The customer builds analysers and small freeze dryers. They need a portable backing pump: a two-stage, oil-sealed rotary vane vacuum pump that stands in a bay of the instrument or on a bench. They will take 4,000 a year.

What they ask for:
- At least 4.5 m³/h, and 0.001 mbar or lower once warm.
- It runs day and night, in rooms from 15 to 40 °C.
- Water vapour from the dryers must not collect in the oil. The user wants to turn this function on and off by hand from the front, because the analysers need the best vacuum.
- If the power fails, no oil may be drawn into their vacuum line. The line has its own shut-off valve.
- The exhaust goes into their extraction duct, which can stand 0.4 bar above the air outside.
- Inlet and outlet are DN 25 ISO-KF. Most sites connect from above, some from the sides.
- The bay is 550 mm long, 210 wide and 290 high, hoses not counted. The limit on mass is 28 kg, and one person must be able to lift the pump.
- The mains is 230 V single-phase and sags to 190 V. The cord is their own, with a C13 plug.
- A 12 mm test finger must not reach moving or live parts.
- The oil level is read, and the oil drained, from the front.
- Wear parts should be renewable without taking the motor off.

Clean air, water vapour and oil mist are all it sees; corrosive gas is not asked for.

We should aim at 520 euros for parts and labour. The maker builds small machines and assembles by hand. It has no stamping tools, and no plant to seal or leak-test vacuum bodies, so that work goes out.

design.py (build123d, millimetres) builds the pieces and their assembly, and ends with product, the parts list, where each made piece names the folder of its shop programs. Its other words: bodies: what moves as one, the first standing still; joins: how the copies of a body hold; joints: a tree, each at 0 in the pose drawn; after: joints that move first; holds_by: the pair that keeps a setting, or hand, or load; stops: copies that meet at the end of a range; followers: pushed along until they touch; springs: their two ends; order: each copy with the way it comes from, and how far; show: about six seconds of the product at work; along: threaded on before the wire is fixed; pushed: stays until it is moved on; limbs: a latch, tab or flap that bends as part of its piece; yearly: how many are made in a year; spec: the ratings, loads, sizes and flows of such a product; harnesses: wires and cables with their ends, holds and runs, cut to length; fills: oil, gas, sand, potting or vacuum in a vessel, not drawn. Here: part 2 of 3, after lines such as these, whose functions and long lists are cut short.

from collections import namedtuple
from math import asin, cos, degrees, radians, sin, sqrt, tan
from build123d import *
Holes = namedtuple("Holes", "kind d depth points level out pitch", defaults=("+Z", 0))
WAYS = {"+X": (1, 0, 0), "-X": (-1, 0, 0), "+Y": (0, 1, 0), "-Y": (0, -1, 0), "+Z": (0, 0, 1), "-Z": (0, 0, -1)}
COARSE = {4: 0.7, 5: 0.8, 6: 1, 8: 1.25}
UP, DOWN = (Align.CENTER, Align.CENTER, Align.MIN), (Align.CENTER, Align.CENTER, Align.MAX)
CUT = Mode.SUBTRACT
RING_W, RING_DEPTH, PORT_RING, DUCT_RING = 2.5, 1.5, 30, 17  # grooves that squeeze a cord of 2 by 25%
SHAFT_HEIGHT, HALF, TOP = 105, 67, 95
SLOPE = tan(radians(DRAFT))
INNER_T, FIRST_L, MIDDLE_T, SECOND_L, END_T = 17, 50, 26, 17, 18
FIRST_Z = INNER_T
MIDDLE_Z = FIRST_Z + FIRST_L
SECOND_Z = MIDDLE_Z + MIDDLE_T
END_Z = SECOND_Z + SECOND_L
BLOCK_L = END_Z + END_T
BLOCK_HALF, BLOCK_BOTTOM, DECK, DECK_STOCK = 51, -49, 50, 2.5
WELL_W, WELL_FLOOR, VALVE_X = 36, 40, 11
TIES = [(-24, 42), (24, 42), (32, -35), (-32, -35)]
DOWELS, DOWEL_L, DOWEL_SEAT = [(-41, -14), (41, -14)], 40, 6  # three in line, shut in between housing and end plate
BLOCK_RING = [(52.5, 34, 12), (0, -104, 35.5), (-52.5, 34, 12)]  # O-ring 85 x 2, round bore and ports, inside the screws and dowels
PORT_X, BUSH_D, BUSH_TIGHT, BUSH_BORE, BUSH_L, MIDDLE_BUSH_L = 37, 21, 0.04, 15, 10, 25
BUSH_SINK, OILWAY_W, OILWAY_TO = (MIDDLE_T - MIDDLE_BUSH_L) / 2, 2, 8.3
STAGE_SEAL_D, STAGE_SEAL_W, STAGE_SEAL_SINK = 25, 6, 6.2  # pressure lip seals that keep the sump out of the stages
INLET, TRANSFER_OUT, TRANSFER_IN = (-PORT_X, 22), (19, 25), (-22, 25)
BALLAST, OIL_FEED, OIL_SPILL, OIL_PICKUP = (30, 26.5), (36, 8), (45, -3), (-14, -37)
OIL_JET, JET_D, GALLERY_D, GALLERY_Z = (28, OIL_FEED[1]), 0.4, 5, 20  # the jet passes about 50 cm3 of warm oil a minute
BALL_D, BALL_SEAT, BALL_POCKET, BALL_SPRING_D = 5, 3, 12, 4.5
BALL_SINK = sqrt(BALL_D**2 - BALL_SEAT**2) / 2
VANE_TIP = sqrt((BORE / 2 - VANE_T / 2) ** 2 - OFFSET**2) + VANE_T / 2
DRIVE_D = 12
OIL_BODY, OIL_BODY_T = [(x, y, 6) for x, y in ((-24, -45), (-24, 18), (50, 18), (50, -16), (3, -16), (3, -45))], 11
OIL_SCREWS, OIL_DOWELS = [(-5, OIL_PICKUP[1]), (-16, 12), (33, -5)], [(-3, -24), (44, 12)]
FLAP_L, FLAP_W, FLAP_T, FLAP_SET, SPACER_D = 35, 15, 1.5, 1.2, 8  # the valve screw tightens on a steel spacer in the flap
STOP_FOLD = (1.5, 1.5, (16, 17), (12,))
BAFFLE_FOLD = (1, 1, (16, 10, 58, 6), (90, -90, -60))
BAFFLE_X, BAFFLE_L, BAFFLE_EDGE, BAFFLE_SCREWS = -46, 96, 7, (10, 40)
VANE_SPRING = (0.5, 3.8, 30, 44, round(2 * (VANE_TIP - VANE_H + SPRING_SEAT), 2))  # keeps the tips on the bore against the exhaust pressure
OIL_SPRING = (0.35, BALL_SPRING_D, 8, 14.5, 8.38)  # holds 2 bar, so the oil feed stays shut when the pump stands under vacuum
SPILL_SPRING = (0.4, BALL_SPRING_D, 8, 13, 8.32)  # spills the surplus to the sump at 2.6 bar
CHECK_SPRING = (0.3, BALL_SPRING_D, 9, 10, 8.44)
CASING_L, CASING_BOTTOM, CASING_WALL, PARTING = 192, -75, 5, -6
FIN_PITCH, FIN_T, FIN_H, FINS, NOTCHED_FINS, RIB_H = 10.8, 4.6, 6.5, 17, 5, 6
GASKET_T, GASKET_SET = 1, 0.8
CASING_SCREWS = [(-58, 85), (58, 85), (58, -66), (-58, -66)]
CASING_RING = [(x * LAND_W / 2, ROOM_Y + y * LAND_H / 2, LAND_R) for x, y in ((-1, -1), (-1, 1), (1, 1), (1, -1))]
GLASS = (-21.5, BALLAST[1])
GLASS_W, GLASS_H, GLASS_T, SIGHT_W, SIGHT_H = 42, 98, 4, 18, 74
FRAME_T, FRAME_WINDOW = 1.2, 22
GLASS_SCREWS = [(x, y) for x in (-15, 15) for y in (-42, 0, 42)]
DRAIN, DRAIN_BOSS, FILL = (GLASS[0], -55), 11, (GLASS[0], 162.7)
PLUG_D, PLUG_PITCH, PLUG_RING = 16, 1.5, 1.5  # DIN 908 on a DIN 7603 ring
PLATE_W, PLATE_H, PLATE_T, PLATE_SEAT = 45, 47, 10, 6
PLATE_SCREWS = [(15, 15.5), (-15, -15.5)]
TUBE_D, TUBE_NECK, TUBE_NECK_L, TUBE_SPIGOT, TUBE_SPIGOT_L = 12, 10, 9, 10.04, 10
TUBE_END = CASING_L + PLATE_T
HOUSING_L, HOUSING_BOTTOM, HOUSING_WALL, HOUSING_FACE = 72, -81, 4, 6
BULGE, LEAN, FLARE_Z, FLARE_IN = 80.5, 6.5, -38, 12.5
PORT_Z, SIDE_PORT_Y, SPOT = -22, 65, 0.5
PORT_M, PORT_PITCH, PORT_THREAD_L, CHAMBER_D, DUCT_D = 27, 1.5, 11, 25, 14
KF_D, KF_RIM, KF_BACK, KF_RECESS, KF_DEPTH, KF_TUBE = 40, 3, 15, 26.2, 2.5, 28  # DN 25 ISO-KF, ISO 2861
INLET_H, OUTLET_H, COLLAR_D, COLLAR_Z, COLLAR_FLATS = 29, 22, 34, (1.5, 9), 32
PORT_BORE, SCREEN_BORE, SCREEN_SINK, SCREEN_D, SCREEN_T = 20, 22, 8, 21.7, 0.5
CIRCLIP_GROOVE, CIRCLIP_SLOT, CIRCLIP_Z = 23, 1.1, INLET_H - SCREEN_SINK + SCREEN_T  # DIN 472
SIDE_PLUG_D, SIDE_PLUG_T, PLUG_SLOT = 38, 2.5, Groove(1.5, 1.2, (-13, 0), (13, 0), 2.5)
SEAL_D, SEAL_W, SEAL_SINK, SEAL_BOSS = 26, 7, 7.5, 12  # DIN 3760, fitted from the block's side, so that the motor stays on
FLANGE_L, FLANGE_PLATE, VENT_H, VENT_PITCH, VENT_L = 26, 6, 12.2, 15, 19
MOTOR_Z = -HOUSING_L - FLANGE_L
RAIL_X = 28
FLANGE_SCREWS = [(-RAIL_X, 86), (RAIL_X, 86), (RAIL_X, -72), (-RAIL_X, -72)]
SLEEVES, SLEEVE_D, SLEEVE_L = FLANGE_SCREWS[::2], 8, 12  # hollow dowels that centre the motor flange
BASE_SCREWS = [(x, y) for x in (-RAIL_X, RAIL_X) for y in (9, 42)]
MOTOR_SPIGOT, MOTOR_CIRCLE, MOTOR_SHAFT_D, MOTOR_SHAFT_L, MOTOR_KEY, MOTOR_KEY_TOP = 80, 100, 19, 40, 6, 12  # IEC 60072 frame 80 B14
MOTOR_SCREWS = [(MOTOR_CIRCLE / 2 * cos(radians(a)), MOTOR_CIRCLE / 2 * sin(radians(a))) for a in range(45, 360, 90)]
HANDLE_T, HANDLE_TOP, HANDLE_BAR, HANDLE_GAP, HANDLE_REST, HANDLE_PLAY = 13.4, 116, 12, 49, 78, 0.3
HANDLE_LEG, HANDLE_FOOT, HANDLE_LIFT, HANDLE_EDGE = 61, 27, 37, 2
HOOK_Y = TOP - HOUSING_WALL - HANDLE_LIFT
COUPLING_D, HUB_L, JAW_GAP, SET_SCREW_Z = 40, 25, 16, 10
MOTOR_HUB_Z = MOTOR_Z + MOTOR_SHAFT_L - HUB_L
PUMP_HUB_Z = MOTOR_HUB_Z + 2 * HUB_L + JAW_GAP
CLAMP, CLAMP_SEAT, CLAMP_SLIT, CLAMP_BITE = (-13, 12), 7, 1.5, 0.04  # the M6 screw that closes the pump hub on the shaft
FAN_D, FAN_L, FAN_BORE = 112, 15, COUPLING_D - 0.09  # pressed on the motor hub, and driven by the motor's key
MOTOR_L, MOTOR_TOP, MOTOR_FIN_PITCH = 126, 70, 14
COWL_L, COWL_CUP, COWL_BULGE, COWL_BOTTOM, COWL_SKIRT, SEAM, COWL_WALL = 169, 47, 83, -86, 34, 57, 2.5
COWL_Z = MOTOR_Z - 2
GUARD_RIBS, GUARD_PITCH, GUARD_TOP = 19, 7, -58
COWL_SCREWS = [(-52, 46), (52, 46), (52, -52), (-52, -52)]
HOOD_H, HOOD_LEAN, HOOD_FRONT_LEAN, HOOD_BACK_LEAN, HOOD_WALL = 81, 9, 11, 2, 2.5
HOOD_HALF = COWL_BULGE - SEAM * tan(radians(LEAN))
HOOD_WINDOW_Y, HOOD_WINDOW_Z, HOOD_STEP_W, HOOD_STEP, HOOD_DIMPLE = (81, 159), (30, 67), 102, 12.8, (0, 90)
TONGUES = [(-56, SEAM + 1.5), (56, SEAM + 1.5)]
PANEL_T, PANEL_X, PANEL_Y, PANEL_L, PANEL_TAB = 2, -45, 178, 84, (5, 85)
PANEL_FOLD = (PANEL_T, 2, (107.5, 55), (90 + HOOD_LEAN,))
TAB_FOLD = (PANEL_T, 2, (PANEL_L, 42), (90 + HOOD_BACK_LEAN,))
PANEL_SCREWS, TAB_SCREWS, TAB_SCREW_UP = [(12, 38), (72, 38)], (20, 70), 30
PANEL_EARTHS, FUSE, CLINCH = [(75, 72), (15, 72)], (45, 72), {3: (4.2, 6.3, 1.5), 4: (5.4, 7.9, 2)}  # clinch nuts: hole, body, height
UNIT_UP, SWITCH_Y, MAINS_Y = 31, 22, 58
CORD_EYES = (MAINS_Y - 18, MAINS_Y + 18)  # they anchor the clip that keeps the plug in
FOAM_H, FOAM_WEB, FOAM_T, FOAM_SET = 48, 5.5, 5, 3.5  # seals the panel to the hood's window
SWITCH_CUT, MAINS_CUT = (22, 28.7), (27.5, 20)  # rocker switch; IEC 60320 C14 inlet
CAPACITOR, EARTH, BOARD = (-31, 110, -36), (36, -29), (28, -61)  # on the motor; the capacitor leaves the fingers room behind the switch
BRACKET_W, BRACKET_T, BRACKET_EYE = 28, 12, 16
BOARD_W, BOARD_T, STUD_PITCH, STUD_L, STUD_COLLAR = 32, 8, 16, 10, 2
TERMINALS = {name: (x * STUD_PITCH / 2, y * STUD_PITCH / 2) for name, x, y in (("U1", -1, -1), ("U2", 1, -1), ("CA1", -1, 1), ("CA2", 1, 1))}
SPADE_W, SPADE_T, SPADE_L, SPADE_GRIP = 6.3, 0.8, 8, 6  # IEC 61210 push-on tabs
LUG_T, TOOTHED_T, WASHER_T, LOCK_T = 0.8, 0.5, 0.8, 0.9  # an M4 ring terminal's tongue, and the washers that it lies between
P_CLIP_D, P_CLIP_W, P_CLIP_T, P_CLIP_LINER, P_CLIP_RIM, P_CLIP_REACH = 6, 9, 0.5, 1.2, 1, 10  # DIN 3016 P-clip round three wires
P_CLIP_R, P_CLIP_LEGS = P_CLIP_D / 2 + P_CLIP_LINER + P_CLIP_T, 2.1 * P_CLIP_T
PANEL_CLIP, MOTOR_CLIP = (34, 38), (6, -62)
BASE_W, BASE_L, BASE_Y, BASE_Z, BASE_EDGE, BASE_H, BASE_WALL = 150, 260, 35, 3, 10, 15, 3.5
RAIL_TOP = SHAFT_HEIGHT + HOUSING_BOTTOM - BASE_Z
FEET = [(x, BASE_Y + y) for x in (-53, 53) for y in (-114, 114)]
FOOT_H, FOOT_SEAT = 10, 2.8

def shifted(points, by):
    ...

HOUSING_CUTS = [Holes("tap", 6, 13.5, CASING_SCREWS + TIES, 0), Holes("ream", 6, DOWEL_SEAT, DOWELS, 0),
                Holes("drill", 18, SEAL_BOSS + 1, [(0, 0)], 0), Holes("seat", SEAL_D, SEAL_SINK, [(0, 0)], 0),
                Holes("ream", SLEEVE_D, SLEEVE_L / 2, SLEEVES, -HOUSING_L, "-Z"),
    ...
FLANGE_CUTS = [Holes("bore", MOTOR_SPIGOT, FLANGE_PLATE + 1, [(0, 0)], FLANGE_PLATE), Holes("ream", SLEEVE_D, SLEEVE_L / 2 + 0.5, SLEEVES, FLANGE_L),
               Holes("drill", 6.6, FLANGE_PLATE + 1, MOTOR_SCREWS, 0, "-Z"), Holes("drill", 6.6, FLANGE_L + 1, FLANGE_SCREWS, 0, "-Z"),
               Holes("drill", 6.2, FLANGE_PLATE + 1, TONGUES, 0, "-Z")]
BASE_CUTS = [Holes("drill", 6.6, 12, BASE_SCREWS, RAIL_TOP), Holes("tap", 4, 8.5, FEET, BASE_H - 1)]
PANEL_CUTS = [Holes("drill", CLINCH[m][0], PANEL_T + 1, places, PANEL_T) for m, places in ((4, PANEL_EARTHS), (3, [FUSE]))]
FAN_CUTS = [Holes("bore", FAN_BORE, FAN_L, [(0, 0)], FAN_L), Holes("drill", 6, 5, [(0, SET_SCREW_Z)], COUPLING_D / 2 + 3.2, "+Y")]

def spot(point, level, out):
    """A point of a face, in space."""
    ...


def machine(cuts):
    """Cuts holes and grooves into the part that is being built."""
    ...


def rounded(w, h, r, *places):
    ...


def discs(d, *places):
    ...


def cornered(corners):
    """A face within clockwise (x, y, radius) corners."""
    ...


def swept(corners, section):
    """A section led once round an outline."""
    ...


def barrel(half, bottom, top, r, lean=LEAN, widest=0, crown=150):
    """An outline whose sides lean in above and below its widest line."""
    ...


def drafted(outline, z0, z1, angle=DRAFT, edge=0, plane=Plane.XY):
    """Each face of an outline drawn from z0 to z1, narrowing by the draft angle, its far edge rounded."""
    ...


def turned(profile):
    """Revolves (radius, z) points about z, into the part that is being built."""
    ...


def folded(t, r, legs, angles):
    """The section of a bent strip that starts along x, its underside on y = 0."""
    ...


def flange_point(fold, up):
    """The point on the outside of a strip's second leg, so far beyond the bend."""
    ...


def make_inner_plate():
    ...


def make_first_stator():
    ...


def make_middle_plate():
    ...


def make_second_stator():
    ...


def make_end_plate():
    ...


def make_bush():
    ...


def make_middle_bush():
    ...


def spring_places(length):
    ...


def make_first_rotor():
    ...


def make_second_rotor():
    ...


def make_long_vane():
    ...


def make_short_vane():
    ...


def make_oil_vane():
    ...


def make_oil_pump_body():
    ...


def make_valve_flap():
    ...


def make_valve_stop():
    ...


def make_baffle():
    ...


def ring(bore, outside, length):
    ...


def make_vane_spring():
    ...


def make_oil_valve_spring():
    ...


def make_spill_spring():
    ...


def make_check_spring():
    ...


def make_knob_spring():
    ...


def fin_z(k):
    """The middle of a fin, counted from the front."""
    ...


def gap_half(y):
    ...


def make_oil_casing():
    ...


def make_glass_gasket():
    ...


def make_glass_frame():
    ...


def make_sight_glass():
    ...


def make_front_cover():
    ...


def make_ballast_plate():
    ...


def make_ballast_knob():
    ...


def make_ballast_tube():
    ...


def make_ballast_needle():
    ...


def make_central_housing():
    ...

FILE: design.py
def flange_casting():
    with BuildPart() as room:  # screw bosses, and ribs that guide the handle
        add(drafted(barrel(BULGE - 4, HOUSING_BOTTOM + 4, TOP - 4, 9), FLANGE_L, FLANGE_PLATE, 2, 0.9))
        add(drafted(rounded(13, 24, 6, *[(x, y + (5.5 if y > 0 else -5.5)) for x, y in FLANGE_SCREWS]), 1, FLANGE_L + 1, 2), mode=CUT)
        add(drafted(rounded(4, 32, 1.5, (-55, 80), (55, 80)), 1, FLANGE_L + 1, 2), mode=CUT)
    with BuildPart() as p:
        add(drafted(barrel(BULGE, HOUSING_BOTTOM, TOP, 13), FLANGE_L, 0, 1, 2))
        add(room.part, mode=CUT)
        with BuildSketch(Plane.YZ), Locations((0, FLANGE_L - VENT_L)), GridLocations(VENT_PITCH, 1, 4, 1):
            Polygon((0.5 - VENT_H / 2, 0), (VENT_H / 2 - 0.5, 0), (VENT_H / 2, VENT_L + 1), (-VENT_H / 2, VENT_L + 1), align=None)
        extrude(amount=BULGE, both=True, mode=CUT)
        bars = [(x, (k - 1.5) * VENT_PITCH) for x in (-HALF, HALF) for k in range(4)]
        add(drafted(rounded(4, 9.5, 1.5, *bars), 1, FLANGE_L, 1.5))  # finger guard behind the vents
    return p.part


def make_motor_flange():
    with BuildPart() as p:
        add(flange_casting())
        machine(FLANGE_CUTS)
    return p.part


def handle_outline():
    half = [(HANDLE_GAP, HANDLE_TOP - HANDLE_BAR), (HANDLE_GAP, HOOK_Y), (38, HOOK_Y), (38, HOOK_Y - 8), (55, HANDLE_FOOT), (HANDLE_LEG, HANDLE_FOOT),
            (HANDLE_LEG, HANDLE_REST), (HALF + 1.5, HANDLE_REST), (HALF, HANDLE_TOP)]
    with BuildSketch() as outline:
        Polygon(*half, *[(-x, y) for x, y in half[::-1]], align=None)
        fillet(outline.vertices().group_by(Axis.Y)[-2], 3)
        fillet(outline.vertices().group_by(Axis.Y)[-1], 8)
    return outline.sketch


def make_handle():
    with BuildPart() as p:
        add(drafted(handle_outline(), 0, HANDLE_T, 1.1))
        fillet(p.faces().sort_by_distance((0, HANDLE_TOP - HANDLE_BAR, HANDLE_T / 2))[0].edges().filter_by(Axis.X), HANDLE_EDGE)
        bar = rounded(31, 4, 1.5, *[(x, HANDLE_TOP - HANDLE_BAR / 2) for x in (-33.5, 0, 33.5)])
        hook = cornered([(x, HOOK_Y - down, 1) for x, down in ((41, 3), (49.5, 3), (49.5, 16.5), (41, 7))])
        leg = cornered([(52, HANDLE_REST, 1.5), (58, HANDLE_REST, 1.5), (58, HANDLE_FOOT + 1, 1), (52, HANDLE_FOOT + 8, 1.5)])
        side = hook + leg + rounded(12.5, 31, 1.5, (58, 96.5))
        add(drafted(bar + side + Rot(0, 180, 0) * side, 0, HANDLE_T - 3, 1), mode=CUT)  # cored from behind
    return p.part


STUB = [(PORT_M / 2 - 1, -PORT_THREAD_L), (PORT_M / 2, 1 - PORT_THREAD_L), (PORT_M / 2, -3), (PORT_M / 2 - 1.1, -3), (PORT_M / 2 - 1.1, 0)]
KF_TAPER = (KF_D - KF_TUBE) / 2 * tan(radians(KF_BACK))


def port_bore(h):
    return [(KF_RECESS / 2, h), (KF_RECESS / 2, h - KF_DEPTH), (SCREEN_BORE / 2, h - KF_DEPTH), (SCREEN_BORE / 2, h - SCREEN_SINK), (PORT_BORE / 2, h - SCREEN_SINK)]


def port(h):
    low, high = COLLAR_Z
    with BuildPart() as p:
        turned([*STUB, (KF_D / 2, 0), (KF_D / 2, low), (COLLAR_D / 2, low), (COLLAR_D / 2, high), (KF_TUBE / 2, high), (KF_TUBE / 2, h - KF_RIM - KF_TAPER),
                (KF_D / 2, h - KF_RIM), (KF_D / 2, h), *port_bore(h), (PORT_BORE / 2, -PORT_THREAD_L)])
        with Locations((0, 0, low)), GridLocations(COLLAR_FLATS + 10, 1, 2, 1):
            Box(10, COLLAR_D, high - low, align=UP, mode=CUT)
    return p.part


def make_inlet_port():
    with BuildPart() as p:
        add(port(INLET_H))
        with Locations((0, 0, CIRCLIP_Z)):
            Cylinder(CIRCLIP_GROOVE / 2, CIRCLIP_SLOT, align=UP, mode=CUT)
    return p.part


def make_outlet_port():
    return port(OUTLET_H)


def make_side_plug():
    r = SIDE_PLUG_D / 2
    with BuildPart() as p:
        turned([(0, -PORT_THREAD_L), *STUB, (r, 0), (r, SIDE_PLUG_T - 0.3), (r - 0.3, SIDE_PLUG_T), (0, SIDE_PLUG_T)])
        machine([PLUG_SLOT])
    return p.part


SCREEN_HOLE = 2
SCREEN_HOLES = [(0, 0)] + [(2.9 * k * cos(radians(60 * i / k)), 2.9 * k * sin(radians(60 * i / k))) for k in (1, 2, 3) for i in range(6 * k)]


def make_inlet_screen():
    with BuildPart() as p:
        Cylinder(SCREEN_D / 2, SCREEN_T, align=UP)
        with Locations(*SCREEN_HOLES):
            Hole(SCREEN_HOLE / 2)
    return p.part


def base_casting(stock=0):
    with BuildPart() as p:
        for inset, mode in ((0, Mode.ADD), (BASE_WALL, CUT)):
            with BuildPart(mode=mode) as tray:
                add(drafted(rounded(BASE_W - 2 * inset, BASE_L - 2 * inset, 20 - inset, (0, BASE_Y)), 0, BASE_H - inset, 3))
                chamfer(tray.faces().sort_by(Axis.Z)[-1].edges(), BASE_H - BASE_EDGE - inset / 2)
        add(drafted(rounded(BASE_W - 5, 3.5, 1, *[(0, BASE_Y + y) for y in (-85, -45, 45, 85)]), BASE_H - 3, 2, 3))  # ribs
        add(drafted(rounded(3.5, BASE_L - 5, 1, (-40, BASE_Y), (0, BASE_Y), (40, BASE_Y)), BASE_H - 3, 1, 3))
        add(drafted(rounded(20, 96, 4, (-RAIL_X, 48), (RAIL_X, 48)), BASE_H - 1, RAIL_TOP + stock, 3))
        for length, y in ((20, 25.5), (29, 63), (9, 88)):
            add(drafted(rounded(13, length, 3, (-RAIL_X, y), (RAIL_X, y)), BASE_H - BASE_WALL, RAIL_TOP - BASE_WALL, 4), mode=CUT)
        add(drafted(discs(20, *FEET), BASE_H - 1, FOOT_H - BASE_Z, 4))
        add(drafted(discs(11, *FEET), BASE_H, BASE_H - 1, 10), mode=CUT)
    return p.part


def make_base():
    with BuildPart() as p:
        add(base_casting())
        machine(BASE_CUTS)
    return p.part


# ---- Fan, cowl, hood and switch panel

def fan_moulding():
    with BuildPart() as p:
        Cylinder(FAN_D / 2, 2.2, align=UP)
        add(drafted(discs(COUPLING_D + 6.3), 0, FAN_L, 1))
        blade = drafted(rounded(24, 2, 0.8, (FAN_D / 2 - 12.5, 0)), 1, FAN_L, 1)
        with PolarLocations(0, 10):
            add(blade)
        add(drafted(discs(FAN_BORE - 0.7), FAN_L, 0, 1), mode=CUT)
        add(drafted(discs(COUPLING_D + 4), 0, -2.2, 2))  # the keyed floor stops on the hub and lines the two screw holes up
        with BuildSketch():
            Circle(MOTOR_SHAFT_D / 2 + 0.2)
            Rectangle(MOTOR_KEY + 0.2, MOTOR_KEY_TOP + 0.4, align=(Align.CENTER, Align.MIN))
        extrude(amount=-2.2, mode=CUT)
    return p.part


def make_coupling_fan():
    with BuildPart() as p:
        add(fan_moulding())
        machine(FAN_CUTS)
    return p.part


def cowl_body(inset):
    return drafted(barrel(COWL_BULGE - inset, COWL_BOTTOM + inset, SEAM + 30, 11 - inset), 0, inset - COWL_L, edge=5 - inset)


def cowl_opening():
    """Leaves a skirt along each side of the motor."""
    with BuildPart() as p:
        with BuildSketch(Plane.YZ):
            Polygon((-100, COWL_CUP - COWL_L), (COWL_SKIRT - 1.3, COWL_CUP - COWL_L), (COWL_SKIRT, 0), (-102, 0), align=None)
        extrude(amount=100, both=True)
    return p.part


def make_fan_cowl():
    with BuildPart() as room:  # ribs keep fingers from the fan, and a roof shuts it off from the wiring
        add(cowl_body(COWL_WALL))
        ribs = rounded(2.2, 30, 0.9, *[((k - GUARD_RIBS // 2) * GUARD_PITCH, GUARD_TOP - 15) for k in range(GUARD_RIBS)])
        add(drafted(ribs + rounded(2 * COWL_BULGE, 2.4, 0.9, (0, SEAM - 1.7)), 1 - COWL_L, MOTOR_Z - MOTOR_L - COWL_Z - 0.5), mode=CUT)
    with BuildPart() as p:
        add(cowl_body(0))
        add(room.part, mode=CUT)
        with Locations((0, SEAM, 0)):
            Box(200, 50, 400, align=(Align.CENTER, Align.MIN, Align.CENTER), mode=CUT)
        add(cowl_opening(), mode=CUT)
        with BuildSketch(Plane.XY.offset(-COWL_L)), GridLocations(8, 30, 11, 3):  # air grille
            SlotOverall(26, 4.5, rotation=90)
        extrude(amount=COWL_WALL, mode=CUT)
        machine([Holes("drill", 4.5, COWL_WALL, COWL_SCREWS, -COWL_L, "-Z")])
    return p.part


def hood_body(inset):
    with BuildPart() as p:
        for z in (0, HOOD_H - inset):
            ends = inset + z * tan(radians(HOOD_FRONT_LEAN)), COWL_L - inset - z * tan(radians(HOOD_BACK_LEAN))
            side = [(HOOD_HALF - inset - z * tan(radians(HOOD_LEAN)) - y * SLOPE, y) for y in ends]
            with BuildSketch(Plane.XY.offset(z)):
                Polygon(*side, *[(-x, y) for x, y in side[::-1]], align=None)
        loft(ruled=True)
        fillet([e for e in p.edges() if e.center().Z > 1], 5.5 - inset)
        add(drafted(rounded(HOOD_STEP_W + 2 * inset, 2 * (HOOD_STEP + inset), 2 + inset), HOOD_H, -1, 1), mode=CUT)  # room for the fingers
    return p.part


HOOD = Pos(0, -COWL_Z, SHAFT_HEIGHT + SEAM)
PANEL = Pos(PANEL_X, PANEL_Y - 0.1, SHAFT_HEIGHT + MOTOR_TOP)


def on_panel(y):
    x, z = flange_point(PANEL_FOLD, UNIT_UP)
    return Plane((x, y, z), (0, 1, 0), (1, 0, tan(radians(HOOD_LEAN)))).location


def on_tab(x):
    return Plane((x, *flange_point(TAB_FOLD, TAB_SCREW_UP)), (-1, 0, 0), (0, 1, tan(radians(HOOD_BACK_LEAN)))).location


HOOD_SCREWS = [(HOOD.inverse() * PANEL * on_tab(x)).position for x in TAB_SCREWS]


def hood_saddle():
    # The notch over the motor
    return drafted(rounded(96, 38, 3), 0, MOTOR_TOP - SEAM + 0.5, 10)


def make_motor_hood():
    with BuildPart() as p:
        add(hood_body(0))
        add(hood_body(HOOD_WALL), mode=CUT)
        with BuildSketch(Plane.YZ), Locations((sum(HOOD_WINDOW_Y) / 2, sum(HOOD_WINDOW_Z) / 2)):
            RectangleRounded(HOOD_WINDOW_Y[1] - HOOD_WINDOW_Y[0], HOOD_WINDOW_Z[1] - HOOD_WINDOW_Z[0], 1)
        extrude(amount=HOOD_HALF, mode=CUT)
        add(hood_saddle(), mode=CUT)
        with Locations((*HOOD_DIMPLE, HOOD_H + 1)):
            Torus(4.5, 1.5, mode=CUT)  # the ring round the gate
        add(drafted(rounded(5, 9, 1, *[(x, -2.5) for x, _ in TONGUES]), 0, 3, 3))  # tongues that enter the motor flange
        machine([Holes("drill", 4.8, 10, [(v.X, v.Z) for v in HOOD_SCREWS], COWL_L, "+Y")])
    return p.part


def make_switch_panel():
    with BuildPart() as p:
        extrude(Plane.XZ * folded(*PANEL_FOLD), PANEL_L, dir=(0, 1, 0))
        extrude(Plane.YZ.offset(PANEL_TAB[0]) * folded(*TAB_FOLD), PANEL_TAB[1] - PANEL_TAB[0], dir=(1, 0, 0))
        for y, size in ((SWITCH_Y, SWITCH_CUT), (MAINS_Y, MAINS_CUT)):
            with Locations(on_panel(y)):
                Box(*size, 3 * PANEL_T, mode=CUT)
        with Locations(*[on_tab(x) for x in TAB_SCREWS]):
            Cylinder(CLINCH[4][0] / 2, 3 * PANEL_T, mode=CUT)
        with Locations(*[on_panel(y) for y in CORD_EYES]):
            Cylinder(1.5, 3 * PANEL_T, mode=CUT)
        machine([Holes("drill", 4.5, PANEL_T, [*PANEL_SCREWS, PANEL_CLIP], PANEL_T), *PANEL_CUTS])
    return p.part


def make_panel_gasket():
    with BuildPart() as p:
        with BuildSketch():
            RectangleRounded(PANEL_L, FOAM_H, 3)
            RectangleRounded(PANEL_L - 2 * FOAM_WEB, FOAM_H - 2 * FOAM_WEB, 1, mode=CUT)
        extrude(amount=FOAM_T)
    return p.part


# ---- Bought parts

MOTOR_BACK = COWL_Z - COWL_L + COWL_WALL - MOTOR_Z
MOTOR_TAPS = [Holes("tap", 6, 12, MOTOR_SCREWS, 0), Holes("tap", 4, 10, COWL_SCREWS, MOTOR_BACK, "-Z"),
              Holes("tap", 4, 11, [EARTH, MOTOR_CLIP] + [(PANEL_X + x, -PANEL.position.Y - y - MOTOR_Z) for x, y in (*PANEL_SCREWS, PANEL_CLIP)], MOTOR_TOP, "+Y"),
              Holes("tap", 8, 12, [CAPACITOR[:2]], CAPACITOR[2], "-Z")]


def make_motor():
    # A motor maker's unit for pumps: only flange and shaft are standard
    with BuildPart() as p:
        with BuildSketch():
            with GridLocations(1, MOTOR_FIN_PITCH, 1, 8):
                Rectangle(2 * BULGE, 3)
            with Locations((0, -MOTOR_TOP)), GridLocations(146, 1, 2, 1):
                Rectangle(8, 21, align=(Align.CENTER, Align.MIN))
            add(barrel(BULGE - 1.5, -MOTOR_TOP, MOTOR_TOP, 1), mode=Mode.INTERSECT)
            add(barrel(BULGE - 13, -55, 55, 8))
            Circle(62)
            Rectangle(90, MOTOR_TOP, align=(Align.CENTER, Align.MIN))
            with Locations(*[(x, 0) for x in (-56, -44, -12, 0, 12, 44, 56)]):
                Rectangle(3, MOTOR_TOP, align=(Align.CENTER, Align.MAX))
        extrude(amount=-MOTOR_L)
        Cylinder(MOTOR_SPIGOT / 2, 3, align=UP)
        with Locations(*[(x, y, MOTOR_BACK) for x, y in COWL_SCREWS]):
            Cylinder(5, -MOTOR_BACK - MOTOR_L, align=UP)
        with Locations((CAPACITOR[0], MOTOR_TOP, CAPACITOR[2])):
            Box(BRACKET_W, CAPACITOR[1] + 9 - MOTOR_TOP, BRACKET_T, align=(Align.CENTER, Align.MIN, Align.MIN))
        with Locations(FLANGE_SCREWS[0]):
            Hole(BRACKET_EYE / 2)  # lets a flange screw and its key through
        Hole(MOTOR_SHAFT_D / 2 + 0.05)
        machine(MOTOR_TAPS)
    return p.part


def make_terminal_board():
    # Comes on the motor, with the windings and the protector joined to its brass studs from below
    with BuildPart() as p:
        extrude(rounded(BOARD_W, BOARD_W, 3), BOARD_T)
        with BuildSketch(Plane.XY.offset(BOARD_T)), Locations(*TERMINALS.values()):
            RegularPolygon(4, 6, major_radius=False)
        extrude(amount=STUD_COLLAR)
        extrude(discs(4, *TERMINALS.values()), BOARD_T + STUD_L)
    return p.part


def make_motor_shaft():
    with BuildPart() as p:
        with Locations((0, 0, MOTOR_SHAFT_L)):
            Cylinder(MOTOR_SHAFT_D / 2, MOTOR_SHAFT_L + MOTOR_L + 20, align=DOWN)
        with Locations((0, MOTOR_KEY_TOP - MOTOR_KEY / 2, MOTOR_SHAFT_L / 2)):
            Box(MOTOR_KEY, MOTOR_KEY, MOTOR_SHAFT_L - 10)
        with Locations((0, 0, -MOTOR_L - 0.5)):
            Cylinder(14, 28, align=DOWN)
        with Locations((0, 0, -MOTOR_L - 16)), PolarLocations(32, 7):
            Box(40, 3, 22)
    return p.part


def jaws(count, start, inner, play=0):
    spread = COUPLING_D * tan(radians(15 - play))
    with BuildSketch() as s:
        with PolarLocations(0, count, start):
            Polygon((0, 0), (COUPLING_D, -spread), (COUPLING_D, spread), align=None)
        Circle(COUPLING_D / 2, mode=Mode.INTERSECT)
        Circle(inner, mode=CUT)
    return s.sketch


HUB_TAP = Holes("tap", 5, 13, [(0, SET_SCREW_Z)], COUPLING_D / 2, "+Y")


CLAMP_CUTS = [Holes("flat", 11, COUPLING_D / 2, [CLAMP], CLAMP_SEAT + COUPLING_D / 2, "+Y"), Holes("drill", 6.6, CLAMP_SEAT, [CLAMP], CLAMP_SEAT, "+Y"),
              Holes("tap", 6, 9.5, [CLAMP], -CLAMP_SLIT / 2, "+Y")]


def coupling_hub(bore):
    with BuildPart() as p:
        add(ring(bore, COUPLING_D, HUB_L))
        extrude(Pos(0, 0, HUB_L) * jaws(3, 0, 13), JAW_GAP - 2)
    return p.part


def make_motor_hub():
    with BuildPart() as p:
        add(coupling_hub(MOTOR_SHAFT_D))
        Box(MOTOR_KEY, MOTOR_KEY_TOP + 0.3, HUB_L, align=(Align.CENTER, Align.MIN, Align.MIN), mode=CUT)
        machine([HUB_TAP])
    return p.part


def make_pump_hub():
    with BuildPart() as p:
        add(coupling_hub(DRIVE_D - CLAMP_BITE))  # bored 12, and drawn as the tight screw would close it without the shaft
        Box(COUPLING_D, CLAMP_SLIT, HUB_L, align=(Align.MAX, Align.CENTER, Align.MIN), mode=CUT)
        machine(CLAMP_CUTS)
    return p.part


def make_coupling_spider():
    with BuildPart() as p:
        add(ring(18, 25.4, JAW_GAP))
        extrude(Pos(0, 0, 2) * jaws(6, 30, 10), JAW_GAP - 4)
    return p.part


# The roots of the push-on tabs
CAPACITOR_TABS, FUSE_TABS = [(-8, 0, 70), (8, 0, 70)], [(-11, 0, 14), (11, 0, 14)]
MAINS_TABS = [(-7, -2, -16), (7, -2, -16), (0, 2, -16)]  # L, N, earth: seen from outside, live is on the left
SWITCH_TABS = [(x, y, -17) for x in (10, 0) for y in (5.5, -5.5)]  # L and N in, L and N out


def make_capacitor():
    with BuildPart() as p:
        turned([(0, -10), (4, -10), (4, 0), (20, 0), (20, 70), (0, 70)])
        with Locations(*CAPACITOR_TABS):
            Box(SPADE_W, SPADE_T, SPADE_L + 1, align=UP)
    return p.part


def make_fuse_holder():
    with BuildPart() as p:
        extrude(rounded(30, 12, 1.5), 14)
        with Locations(*FUSE_TABS):
            Box(SPADE_T, SPADE_W, SPADE_L, align=UP)
        with Locations((0, 0, 14)):
            CounterBoreHole(1.6, 3.5, 11)
    return p.part


def make_clip_band():
    r, bend = P_CLIP_R - P_CLIP_T / 2, 3 * P_CLIP_T
    fall = degrees(asin((r + P_CLIP_T - P_CLIP_LEGS - bend) / (r + bend)))
    with BuildPart() as p:
        with BuildSketch(Plane.XZ):
            with BuildLine():
                leg = Line((P_CLIP_W / 2, P_CLIP_T / 2), (-P_CLIP_REACH, P_CLIP_T / 2))
                loop = JernArc(leg @ 1, leg % 1, r, -270 - fall)
                knee = JernArc(loop @ 1, loop % 1, bend, 90 + fall)
                Line(knee @ 1, (P_CLIP_W / 2, (knee @ 1).Y))
            trace(line_width=P_CLIP_T)
        extrude(amount=P_CLIP_W / 2, both=True)
        fillet(p.edges().filter_by(Axis.Z).group_by(Axis.X)[-1], 0.4 * P_CLIP_W)
        Hole(2.15)
    return p.part


def make_clip_liner():
    with BuildPart() as p:
        with BuildSketch(Plane.YZ.offset(-P_CLIP_REACH)), Locations((0, P_CLIP_T + P_CLIP_LINER / 2)):
            Rectangle(P_CLIP_W + 2 * P_CLIP_RIM, P_CLIP_LINER)
        revolve(axis=Axis((-P_CLIP_REACH, 0, P_CLIP_R), (0, 1, 0)), revolution_arc=340)
    return p.part


def make_terminal_nut():
    with BuildPart() as p:
        with BuildSketch():
            RegularPolygon(3.5, 6, major_radius=False)
            Circle(2, mode=CUT)
        extrude(amount=3.2)
    return p.part


def clinch_nut(m):
    hole, body, h = CLINCH[m]
    with BuildPart() as p:
        turned([(m / 2, h), (body / 2, h), (body / 2, 0), (hole / 2, 0), (hole / 2, -0.9), (m / 2, -0.9)])
    return p.part


def make_mains_inlet():
    w, h = MAINS_CUT
    with BuildPart() as p:
        extrude(rounded(31, 24, 2), 3)
        extrude(rounded(w - 0.4, h - 0.4, 2.3), -16)
        with BuildSketch(Plane.XY.offset(3)):
            Polygon((-12.3, -8.3), (12.3, -8.3), (12.3, 3.3), (7.3, 8.3), (-7.3, 8.3), (-12.3, 3.3), align=None)
        extrude(amount=-16.5, mode=CUT)
        with Locations(*MAINS_TABS):
            Box(2, 4, 17.5, align=UP)
            Box(SPADE_T, SPADE_W, SPADE_L, align=DOWN)
        with BuildSketch(Plane.XZ):
            Polygon((w / 2 - 0.5, -PANEL_T - 7), (w / 2 + 0.7, -PANEL_T - 0.1), (w / 2 - 0.5, -PANEL_T - 0.1), align=None)
            mirror(about=Plane.YZ)
        extrude(amount=4, both=True)
    return p.part


def make_cord_eye():
    with BuildPart() as p:
        turned([(0, -4), (1.5, -4), (1.5, 0), (2.3, 0), (2.3, 2), (1.2, 3), (1.2, 5.3), (0, 5.3)])
        add(Plane.XZ * Pos(0, 8, -1.3) * ring(4, 7, 2.6))
    return p.part


def make_switch():
    w, h = SWITCH_CUT
    with BuildPart() as p:
        extrude(rounded(31, 25, 1), 2.2)
        Box(h - 0.5, w - 0.3, 17, align=DOWN)
        with BuildSketch(Plane.XZ):
            Polygon((h / 2 - 0.3, -11), (h / 2 + 0.5, -PANEL_T - 0.1), (h / 2 - 0.3, -PANEL_T - 0.1), align=None)
            mirror(about=Plane.YZ)
        extrude(amount=5, both=True)
        Box(26.2, 20.3, 11.2, mode=CUT)
        with Locations((0, 0, 1.1)):
            Cylinder(0.65, 21.2, rotation=(90, 0, 0), mode=CUT)
        with Locations(*SWITCH_TABS):
            Box(SPADE_T, SPADE_W, SPADE_L + 1, align=DOWN)
    return p.part


def make_switch_rocker():
    with BuildPart() as p:
        with BuildSketch(Plane.XZ):
            Polygon((0, 1.4), (-12.5, 3.2), (-12.5, -2), (12.5, -2), (12.5, 3.2), align=None)
        extrude(amount=10, both=True)
        Cylinder(0.6, 21.1, rotation=(90, 0, 0))
    return p.part


def screw(d, length, head_d, head_h, key, crown=0.4):
    """A socket screw or plug: the head stands on z = 0."""
    with BuildPart() as p:
        head = [(head_d / 2, 0), (head_d / 2, head_h - crown), (head_d / 2 - crown, head_h)] if head_h else []
        turned([(0, -length), (d / 2 - 0.5, -length), (d / 2, 0.5 - length), (d / 2, 0), *head, (0, head_h)])
        with BuildSketch(Plane.XY.offset(head_h)):
            RegularPolygon(key / 2, 6, major_radius=False)
        extrude(amount=-0.66 * key, mode=CUT)
    return p.part


def cap_screw(d, length):
    return screw(d, length, 1.5 * d + 1, d, d - 1)


def o_ring(bore, cord):
    with BuildPart() as p:
        Torus((bore + cord) / 2, cord / 2)
    return p.part


def laid_ring(corners):
    """A round O-ring, as it lies in its groove."""
    return swept(corners, discs(2).face())


def lip_seal(outside, w):
    """The air side on z = 0, the lip and its spring toward the oil."""
    r, h = BUSH_BORE / 2, (outside - BUSH_BORE) / 2
    case = [(0.93, 0), (1, 0.1), (1, 0.9), (0.93, 1), (0.72, 1), (0.72, 0.28)]
    lip = [(0.3, 0.28), (0.36, 0.88), (0.23, 0.95), (0, 0.72), (0.22, 0)]
    with BuildPart() as p:
        turned([*[(r + a * h, b * w) for a, b in case], *[(r + a * w, b * w) for a, b in lip]])
    return p.part


def make_screen_circlip():
    r = CIRCLIP_GROOVE / 2
    with BuildPart() as p:
        with BuildSketch():
            Circle(r)
            with Locations((0, -0.5)):
                Circle(r - 2, mode=CUT)
            with Locations((-4.6, -8.1), (4.6, -8.1)):
                Circle(2)
                Circle(1, mode=CUT)
            Rectangle(7, 2 * r, align=(Align.CENTER, Align.MAX), mode=CUT)
        extrude(amount=1)
    return p.part


def pin(d, length):
    with BuildPart() as p:
        Cylinder(d / 2, length, align=UP)
        chamfer(p.edges().filter_by(GeomType.CIRCLE), 0.4)
    return p.part


def make_foot():
    with BuildPart() as p:
        turned([(2.15, 0), (2.15, -FOOT_SEAT), (4.5, -FOOT_SEAT), (4.5, -FOOT_H), (8.5, -FOOT_H), (10, 0)])
    return p.part


# ---- Assembly

def at(x=0, y=0, z=0, out="+Z"):
    """A place in the shaft's frame, its z turned toward out."""
    turn = {"+Z": (0, 0, 0), "-Z": (0, 180, 0), "+Y": (-90, 0, 0), "+X": (0, 90, 0), "-X": (0, -90, 0)}[out]
    return Pos(0, 0, SHAFT_HEIGHT) * Rot(90, 0, 0) * Pos(x, y, z) * Rot(*turn)


def point(x=0, y=0, z=0, frame=at()):
    return [round(v, 3) for v in (frame * Pos(x, y, z)).position]


def on_motor(x, z):
    return at(x, MOTOR_TOP, MOTOR_Z + z, "+Y")


STAGES = [(FIRST_Z, FIRST_L), (SECOND_Z, SECOND_L)]
BEARINGS = [at(z=FIRST_Z, out="-Z"), at(z=END_Z)]
SPRING_ZS = [z + s for z, length in STAGES for s in spring_places(length)]
VALVE_ZS = [z + length / 2 for z, length in STAGES]
WASHERS = [(x, y, fin_z(FINS - 0.5) - gap_half(y) + 6 * SLOPE) for x, y in CASING_SCREWS]
PORTS = [at(x, TOP - SPOT, PORT_Z, "+Y") for x in (-PORT_X, PORT_X)]
SIDE_PORTS = [at(HALF - SPOT, SIDE_PORT_Y, PORT_Z, "+X"), at(SPOT - HALF, SIDE_PORT_Y, PORT_Z, "-X")]
OIL_PLUGS = [at(*DRAIN, CASING_L - SPOT), at(FILL[0], TOP, FILL[1], "+Y")]
SWITCH, MAINS = PANEL * on_panel(SWITCH_Y) * Rot(0, 0, 90), PANEL * on_panel(MAINS_Y)
CAPACITOR_AT = at(*CAPACITOR[:2], MOTOR_Z + CAPACITOR[2], "-Z")
EARTHS = [on_motor(*EARTH), *[PANEL * Pos(x, y, PANEL_T) for x, y in PANEL_EARTHS]]
LUGS = [place * Pos(0, 0, TOOTHED_T) for place in EARTHS]
STUDS = {name: on_motor(*BOARD) * Pos(x, y, BOARD_T + STUD_COLLAR) for name, (x, y) in TERMINALS.items()}
CLIPS = [PANEL * Pos(*PANEL_CLIP, PANEL_T) * Rot(0, 0, 180), on_motor(*MOTOR_CLIP)]
FUSE_AT, BEHIND_PANEL = PANEL * Pos(*FUSE, PANEL_T), Pos(0, 0, -PANEL_T) * Rot(180, 0, 0)

if __name__ == "__main__":
    m4x8, m4x10, m6x20, m4_button = cap_screw(4, 8), cap_screw(4, 10), cap_screw(6, 20), screw(4, 12, 7.6, 2.2, 2.5, 1.8)
    long_vane, short_vane, flap, stop = make_long_vane(), make_short_vane(), make_valve_flap(), make_valve_stop()
    side_plug, dowel, m4_washer, lock_washer = make_side_plug(), pin(6, DOWEL_L), ring(4.3, 9, WASHER_T), ring(4.1, 7.6, LOCK_T)
    assembly = Compound(children=[
        at() * make_central_housing(),  # Central housing-1
        Pos(0, 0, BASE_Z) * make_base(),  # Base-1
        *[Pos(x, y, BASE_Z + BASE_H - BASE_WALL) * Rot(180, 0, 0) * m6x20 for x, y in BASE_SCREWS],  # Base screw
        *[Pos(x, y, FOOT_H) * make_foot() for x, y in FEET],  # Foot
        *[Pos(x, y, FOOT_H - FOOT_SEAT) * Rot(180, 0, 0) * m4x10 for x, y in FEET],  # Foot screw
        at(z=-SEAL_SINK) * lip_seal(SEAL_D, SEAL_W),  # Shaft seal-1
        *[place * Pos(0, 0, STAGE_SEAL_SINK - STAGE_SEAL_W) * lip_seal(STAGE_SEAL_D, STAGE_SEAL_W) for place in BEARINGS],  # Stage seal
        *[at(z=z) * laid_ring(BLOCK_RING) for z0, length in STAGES for z in (z0 - RING_DEPTH / 2, z0 + length + RING_DEPTH / 2)],  # Block O-ring
        at(*INLET, -RING_DEPTH / 2) * o_ring(DUCT_RING, 2),  # Duct O-ring-1
        at() * make_inner_plate(),  # Inner plate-1
        at(z=FIRST_Z) * make_first_stator(),  # First stator-1
        at(z=MIDDLE_Z) * make_middle_plate(),  # Middle plate-1
        at(z=SECOND_Z) * make_second_stator(),  # Second stator-1
        at(z=END_Z) * make_end_plate(),  # End plate-1
        *[place * Pos(0, 0, STAGE_SEAL_SINK + BUSH_L + 0.2) * Rot(0, 180, 90) * make_bush() for place in BEARINGS],  # Bush
        at(z=MIDDLE_Z + BUSH_SINK) * Rot(0, 0, 90) * make_middle_bush(),  # Middle bush-1
        at(BLOCK_HALF - 0.5, OIL_FEED[1], MIDDLE_Z + GALLERY_Z, "+X") * screw(6, 6, 6, 0, 3),  # Gallery plug-1
        at(0, DECK - 1.5, MIDDLE_Z + MIDDLE_T / 2, "+Y") * screw(8, 8, 8, 0, 4),  # Vent plug-1
        at(0.5 - BLOCK_HALF, TRANSFER_IN[1], MIDDLE_Z + MIDDLE_T / 2, "-X") * screw(10, 8, 10, 0, 5),  # Transfer plug-1
        *[at(x, y, k * (DOWEL_L + 1) - DOWEL_SEAT) * dowel for k in range(3) for x, y in DOWELS],  # Dowel
        *[at(x, y, BLOCK_L) * cap_screw(6, 140) for x, y in TIES],  # Tie screw
        at(z=FIRST_Z) * make_first_rotor(),  # First rotor-1
        at(z=SECOND_Z) * make_second_rotor(),  # Second rotor-1

        *[at(z=FIRST_Z) * Rot(0, 0, a) * Pos(VANE_TIP, 0) * long_vane for a in (0, 180)],  # Long vane
        *[at(z=SECOND_Z) * Rot(0, 0, a) * Pos(VANE_TIP, 0) * short_vane for a in (0, 180)],  # Short vane
        *[at(-VANE_SPRING[4] / 2, 0, z, "+X") * make_vane_spring() for z in SPRING_ZS],  # Vane spring
        at(z=BLOCK_L + 0.05) * make_oil_vane(),  # Oil vane-1
        *[at(x, y, BLOCK_L - DOWEL_SEAT) * pin(4, 12) for x, y in OIL_DOWELS],  # Oil pump dowel
        at(z=BLOCK_L) * make_oil_pump_body(),  # Oil pump body-1
        at(*OIL_PICKUP, BLOCK_L + OIL_BODY_T - 2) * ring(7, 9.9, 2),  # Oil strainer-1
        at(*OIL_SCREWS[0], BLOCK_L + OIL_BODY_T) * ring(4.3, 12, 1),  # Strainer washer-1
        *[at(x, y, BLOCK_L + OIL_BODY_T + washer) * cap_screw(4, 20) for (x, y), washer in zip(OIL_SCREWS, (1, 0, 0))],  # Oil pump screw
        *[at(x, y, END_Z - BALL_SINK) * Sphere(BALL_D / 2) for x, y in (BALLAST, OIL_FEED, OIL_SPILL)],  # Valve ball
        at(*BALLAST, END_Z - BALL_POCKET) * make_check_spring(),  # Check spring-1
        at(*OIL_FEED, END_Z - BALL_POCKET) * make_oil_valve_spring(),  # Oil valve spring-1
        at(*OIL_SPILL, END_Z - BALL_POCKET) * make_spill_spring(),  # Spill spring-1
        *[at(-FLAP_L / 2, WELL_FLOOR, z, "+Y") * flap for z in VALVE_ZS],  # Valve flap
        *[at(-VALVE_X, WELL_FLOOR, z, "+Y") * ring(4.1, SPACER_D, FLAP_SET) for z in VALVE_ZS],  # Valve spacer
        *[at(-FLAP_L / 2, WELL_FLOOR + FLAP_SET, z, "+Y") * stop for z in VALVE_ZS],  # Valve stop
        *[at(-VALVE_X, WELL_FLOOR + FLAP_SET + STOP_FOLD[0], z, "+Y") * m4x10 for z in VALVE_ZS],  # Valve screw
        at(BAFFLE_X, DECK, FIRST_Z + BAFFLE_L / 2, "+Y") * make_baffle(),  # Baffle-1
        *[at(BAFFLE_X + BAFFLE_EDGE, DECK + BAFFLE_FOLD[0], FIRST_Z + z, "+Y") * m4x8 for z in BAFFLE_SCREWS],  # Baffle screw
        at(z=RING_DEPTH / 2) * laid_ring(CASING_RING),  # Casing O-ring-1
        at() * make_oil_casing(),  # Oil casing-1
        *[at(*w) * ring(6.4, 12, 1.6) for w in WASHERS],  # Casing washer
        *[at(x, y, z + 1.6) * m6x20 for x, y, z in WASHERS],  # Casing screw
        at(*GLASS, CASING_L + (GASKET_SET - GASKET_T) / 2) * make_glass_gasket(),  # Glass gasket-1
        at(*GLASS, CASING_L + GASKET_SET) * make_sight_glass(),  # Sight glass-1
        at(*GLASS, CASING_L + GASKET_SET + GLASS_T) * make_glass_frame(),  # Glass frame-1
        *[at(x, y, CASING_L + GASKET_SET + GLASS_T + FRAME_T) * m4_button for x, y in shifted(GLASS_SCREWS, GLASS)],  # Glass screw
        *[place * ring(PLUG_D + 0.2, 20, PLUG_RING) for place in OIL_PLUGS],  # Plug ring
        *[place * Pos(0, 0, PLUG_RING) * screw(PLUG_D, 12, 21, 3, 8) for place in OIL_PLUGS],  # Oil plug
        at(GLASS[0], 0, CASING_L) * make_front_cover(),  # Front cover-1
        at(*BALLAST, TUBE_END) * make_ballast_tube(),  # Ballast tube-1
        at(*BALLAST, CASING_L - 1.3) * o_ring(TUBE_D, 2),  # Tube O-ring-1
        at(*BALLAST, CASING_L) * make_ballast_plate(),  # Ballast plate-1
        *[at(x, y, CASING_L + PLATE_SEAT) * cap_screw(4, 12) for x, y in shifted(PLATE_SCREWS, BALLAST)],  # Plate screw
        at(*BALLAST, CASING_L) * ring(13, 19, 1),  # Tube washer-1
        at(*BALLAST, CASING_L + 1) * make_knob_spring(),  # Knob spring-1
        at(*BALLAST, TUBE_END) * make_ballast_needle(),  # Ballast needle-1
        at(*BALLAST, TUBE_END) * make_ballast_knob(),  # Ballast knob-1
        PORTS[0] * make_inlet_port(),  # Inlet port-1
        PORTS[0] * Pos(0, 0, INLET_H - SCREEN_SINK) * make_inlet_screen(),  # Inlet screen-1
        PORTS[0] * Pos(0, 0, CIRCLIP_Z) * make_screen_circlip(),  # Screen circlip-1
        PORTS[1] * make_outlet_port(),  # Outlet port-1
        *[place * Rot(0, 0, 65) * side_plug for place in SIDE_PORTS],  # Side plug
        *[place * Pos(0, 0, -RING_DEPTH / 2) * o_ring(PORT_RING, 2) for place in PORTS + SIDE_PORTS],  # Port O-ring
        at(z=HANDLE_PLAY - HOUSING_L) * make_handle(),  # Handle-1
        *[at(x, y, -HOUSING_L - SLEEVE_L / 2) * ring(6.4, SLEEVE_D, SLEEVE_L) for x, y in SLEEVES],  # Dowel sleeve
        at(z=MOTOR_Z) * make_motor_flange(),  # Motor flange-1
        *[at(x, y, MOTOR_Z, "-Z") * cap_screw(6, 45) for x, y in FLANGE_SCREWS],  # Flange screw
        *[at(x, y, MOTOR_Z + FLANGE_PLATE) * ring(6.4, 11, 0.7) for x, y in MOTOR_SCREWS],  # Motor washer
        *[at(x, y, MOTOR_Z + FLANGE_PLATE + 0.7) * cap_screw(6, 16) for x, y in MOTOR_SCREWS],  # Motor screw
        at(z=MOTOR_Z) * make_motor(),  # Motor-1
        on_motor(*BOARD) * make_terminal_board(),  # Terminal board-1
        at(z=MOTOR_Z) * make_motor_shaft(),  # Motor shaft-1
        at(z=MOTOR_HUB_Z) * make_motor_hub(),  # Motor hub-1
        at(z=PUMP_HUB_Z, out="-Z") * make_pump_hub(),  # Pump hub-1
        at(z=MOTOR_HUB_Z + HUB_L) * make_coupling_spider(),  # Coupling spider-1
        at(-CLAMP[0], CLAMP_SEAT, PUMP_HUB_Z - CLAMP[1], "+Y") * cap_screw(6, 16),  # Clamp screw-1
        at(0, MOTOR_KEY_TOP + 12, MOTOR_HUB_Z + SET_SCREW_Z, "+Y") * screw(5, 12, 5, 0, 2.5),  # Fan set screw-1
        at(z=MOTOR_HUB_Z) * make_coupling_fan(),  # Coupling fan-1
        CAPACITOR_AT * make_capacitor(),  # Capacitor-1
        *[place * ring(4.3, 8, TOOTHED_T) for place in EARTHS],  # Toothed washer
        *[place * Pos(0, 0, LUG_T) * m4x8 for place in LUGS],  # Earth screw
        *[place * Pos(0, 0, LUG_T) * m4_washer for place in STUDS.values()],  # Terminal washer
        *[place * Pos(0, 0, LUG_T + WASHER_T) * lock_washer for place in STUDS.values()],  # Lock washer
        *[place * Pos(0, 0, LUG_T + WASHER_T + LOCK_T) * make_terminal_nut() for place in STUDS.values()],  # Terminal nut
        *[place * make_clip_band() for place in CLIPS],  # Clip band
        *[place * make_clip_liner() for place in CLIPS],  # Clip liner
        *[place * Pos(0, 0, P_CLIP_LEGS) * m4_washer for place in CLIPS],  # Clip washer
        *[place * Pos(0, 0, P_CLIP_LEGS + WASHER_T) * lock_washer for place in CLIPS],  # Lock washer
        *[place * Pos(0, 0, P_CLIP_LEGS + WASHER_T + LOCK_T) * cap_screw(4, 12) for place in CLIPS],  # Clip screw
        PANEL * make_switch_panel(),  # Switch panel-1
        PANEL * on_panel(PANEL_L / 2) * Pos(0, 0, (FOAM_SET - FOAM_T) / 2) * make_panel_gasket(),  # Panel gasket-1
        *[place * BEHIND_PANEL * clinch_nut(4) for place in [*[PANEL * on_tab(x) for x in TAB_SCREWS], *EARTHS[1:]]],  # Clinch nut
        FUSE_AT * BEHIND_PANEL * clinch_nut(3),  # Holder nut-1
        FUSE_AT * make_fuse_holder(),  # Fuse holder-1
        FUSE_AT * Pos(0, 0, 3) * screw(3, 8, 5.5, 3, 2.5),  # Holder screw-1
        *[PANEL * Pos(x, y, PANEL_T) * m4x10 for x, y in PANEL_SCREWS],  # Panel screw
        MAINS * make_mains_inlet(),  # Mains inlet-1
        *[PANEL * on_panel(y) * Rot(0, 0, 90) * make_cord_eye() for y in CORD_EYES],  # Cord eye
        SWITCH * make_switch(),  # Switch-1
        SWITCH * Pos(0, 0, 1.1) * Rot(0, -8, 0) * make_switch_rocker(),  # Switch rocker-1
        at(z=COWL_Z) * make_fan_cowl(),  # Fan cowl-1
        *[at(x, y, COWL_Z - COWL_L, "-Z") * m4x10 for x, y in COWL_SCREWS],  # Cowl screw
        HOOD * make_motor_hood(),  # Motor hood-1
        *[PANEL * on_tab(x) * Pos(0, 0, HOOD_WALL) * m4x8 for x in TAB_SCREWS],  # Hood screw
    ])


def made(name, material, finish, **more):
    return {name: {"folder": name.lower().replace(" ", "_"), "material": material, "finish": finish, **more}}


def bought(name, what, material, finish, grams, **more):
    return {name: {"bought": what, "material": material, "finish": finish, "grams": grams, **more}}


def male(d, pitch, z0, z1):
    return [{"male": True, "d": d, "pitch": pitch, "from": [0, 0, z0], "to": [0, 0, z1]}]


def female(cuts):
    return [{"male": False, "d": h.d, "pitch": h.pitch or COARSE[h.d], "from": spot(p, h.level, h.out),
             "to": spot(p, h.level, h.out) - Vector(WAYS[h.out]) * h.depth} for h in cuts if h.kind == "tap" for p in h.points]


def copies(name, last, first=1):
    return [f"{name}-{k}" for k in range(first, last + 1)]


def put(what, way=None, travel=30):
    return {"put": [what] if isinstance(what, str) else what, **({"from": way, "travel": travel} if way else {})}


def group(name, *steps):
    return {"group": name, "steps": list(steps)}


def push_on(copy, frame, root, after, across="Y"):
    """A fully insulated receptacle, pushed home on a unit's tab."""
    x, y, z = root
    way = 1 if z > 0 else -1
    return {"on": copy, "by": f"spade {SPADE_W}", "at": point(x, y, z + way * SPADE_GRIP, frame), "out": frame.z_axis.direction * way,
            "row": (frame.y_axis if across == "Y" else frame.x_axis).direction, "after": after, "keyed": "wire colour, and its tab's mark on the sleeve"}


def ring_lug(copy, frame, x, y, **more):
    """An insulated ring terminal, whose wire leaves toward x, y."""
    return {"on": copy, "by": "ring M4", "at": point(frame=frame), "out": Vector(x, y).normalized(), "row": ABOVE, **more}


def forks(places):
    return {name: {"at": place, "along": FORE} for name, place in places.items()}


def wire(net, start, end, colour, *amps):
    return [net, f"{start}.1", f"{end}.1", f"1 mm2 {colour} 600 V", *amps]


FORE, AFT, LEFT, RIGHT, ABOVE, BELOW = (list(WAYS[k]) for k in ("-Y", "+Y", "-X", "+X", "+Z", "-Z"))
PALE, DARK = "#dededb", "#5a5d61"
MOTOR = "single-phase capacitor pump motor, flange and shaft IEC 80 B14, 230 V 550 W (170 to 254 V), 1450 rpm anticlockwise seen on the shaft end, with thermal protector"
CLIP = "P-clip DIN 3016, 6 mm, band 9 wide, rubber-lined steel, M4"
ROCKER = "snap-in motor rocker switch, 2-pole, 250 V 16 A"
VANES = [("Long vane-1", "First stator-1", RIGHT), ("Long vane-2", "First stator-1", LEFT),
         ("Short vane-1", "Second stator-1", RIGHT), ("Short vane-2", "Second stator-1", LEFT)]
BALLS = [("ballast check", "Valve ball-1", "Check spring-1", BALLAST, CHECK_SPRING), ("oil valve", "Valve ball-2", "Oil valve spring-1", OIL_FEED, OIL_SPRING),
         ("spill valve", "Valve ball-3", "Spill spring-1", OIL_SPILL, SPILL_SPRING)]
MOTOR_AMPS, CAPACITOR_AMPS = 5, 2.3  # the most that each carries without end

product = {
    "name": "Two-stage rotary vane vacuum pump",
    "yearly": 4000,
    "pieces": {
        **made("Central housing", "aluminium A380", f"{DARK} paint", threads=female(HOUSING_CUTS)),
        **made("Motor flange", "aluminium A380", f"{DARK} paint"),
        **made("Oil casing", "aluminium A380", f"{PALE} paint"),
        **made("Base", "aluminium A380", "#34363a paint"),
        **made("Inner plate", "cast iron", "cast iron"),
        **made("First stator", "cast iron", "cast iron"),
        **made("Middle plate", "cast iron", "cast iron"),
        **made("Second stator", "cast iron", "cast iron"),
        **made("End plate", "cast iron", "cast iron"),
        **made("Bush", "bronze CuSn12", "bronze"),
        **made("Middle bush", "bronze CuSn12", "bronze"),
        **made("First rotor", "steel C45", "steel"),
        **made("Second rotor", "steel C45", "steel"),
        **made("Long vane", "phenolic laminate", "#6b4423 plastic"),
        **made("Short vane", "phenolic laminate", "#6b4423 plastic"),
        **made("Oil vane", "phenolic laminate", "#6b4423 plastic"),
        **made("Oil pump body", "cast iron", "cast iron"),
        **made("Vane spring", "spring steel", "steel"),
        **made("Oil valve spring", "stainless steel 304", "stainless steel"),
        **made("Spill spring", "stainless steel 304", "stainless steel"),
        **made("Check spring", "stainless steel 304", "stainless steel"),
        **made("Knob spring", "stainless steel 304", "stainless steel"),
        **made("Valve flap", "rubber FKM", "black rubber"),
        **made("Valve stop", "steel DC01", "steel"),
        **made("Baffle", "steel DC01", "steel"),
        **made("Panel gasket", "foam", "dark grey foam"),  # closed-cell, flame-retardant, self-adhesive
        **made("Glass gasket", "rubber NBR", "black rubber"),
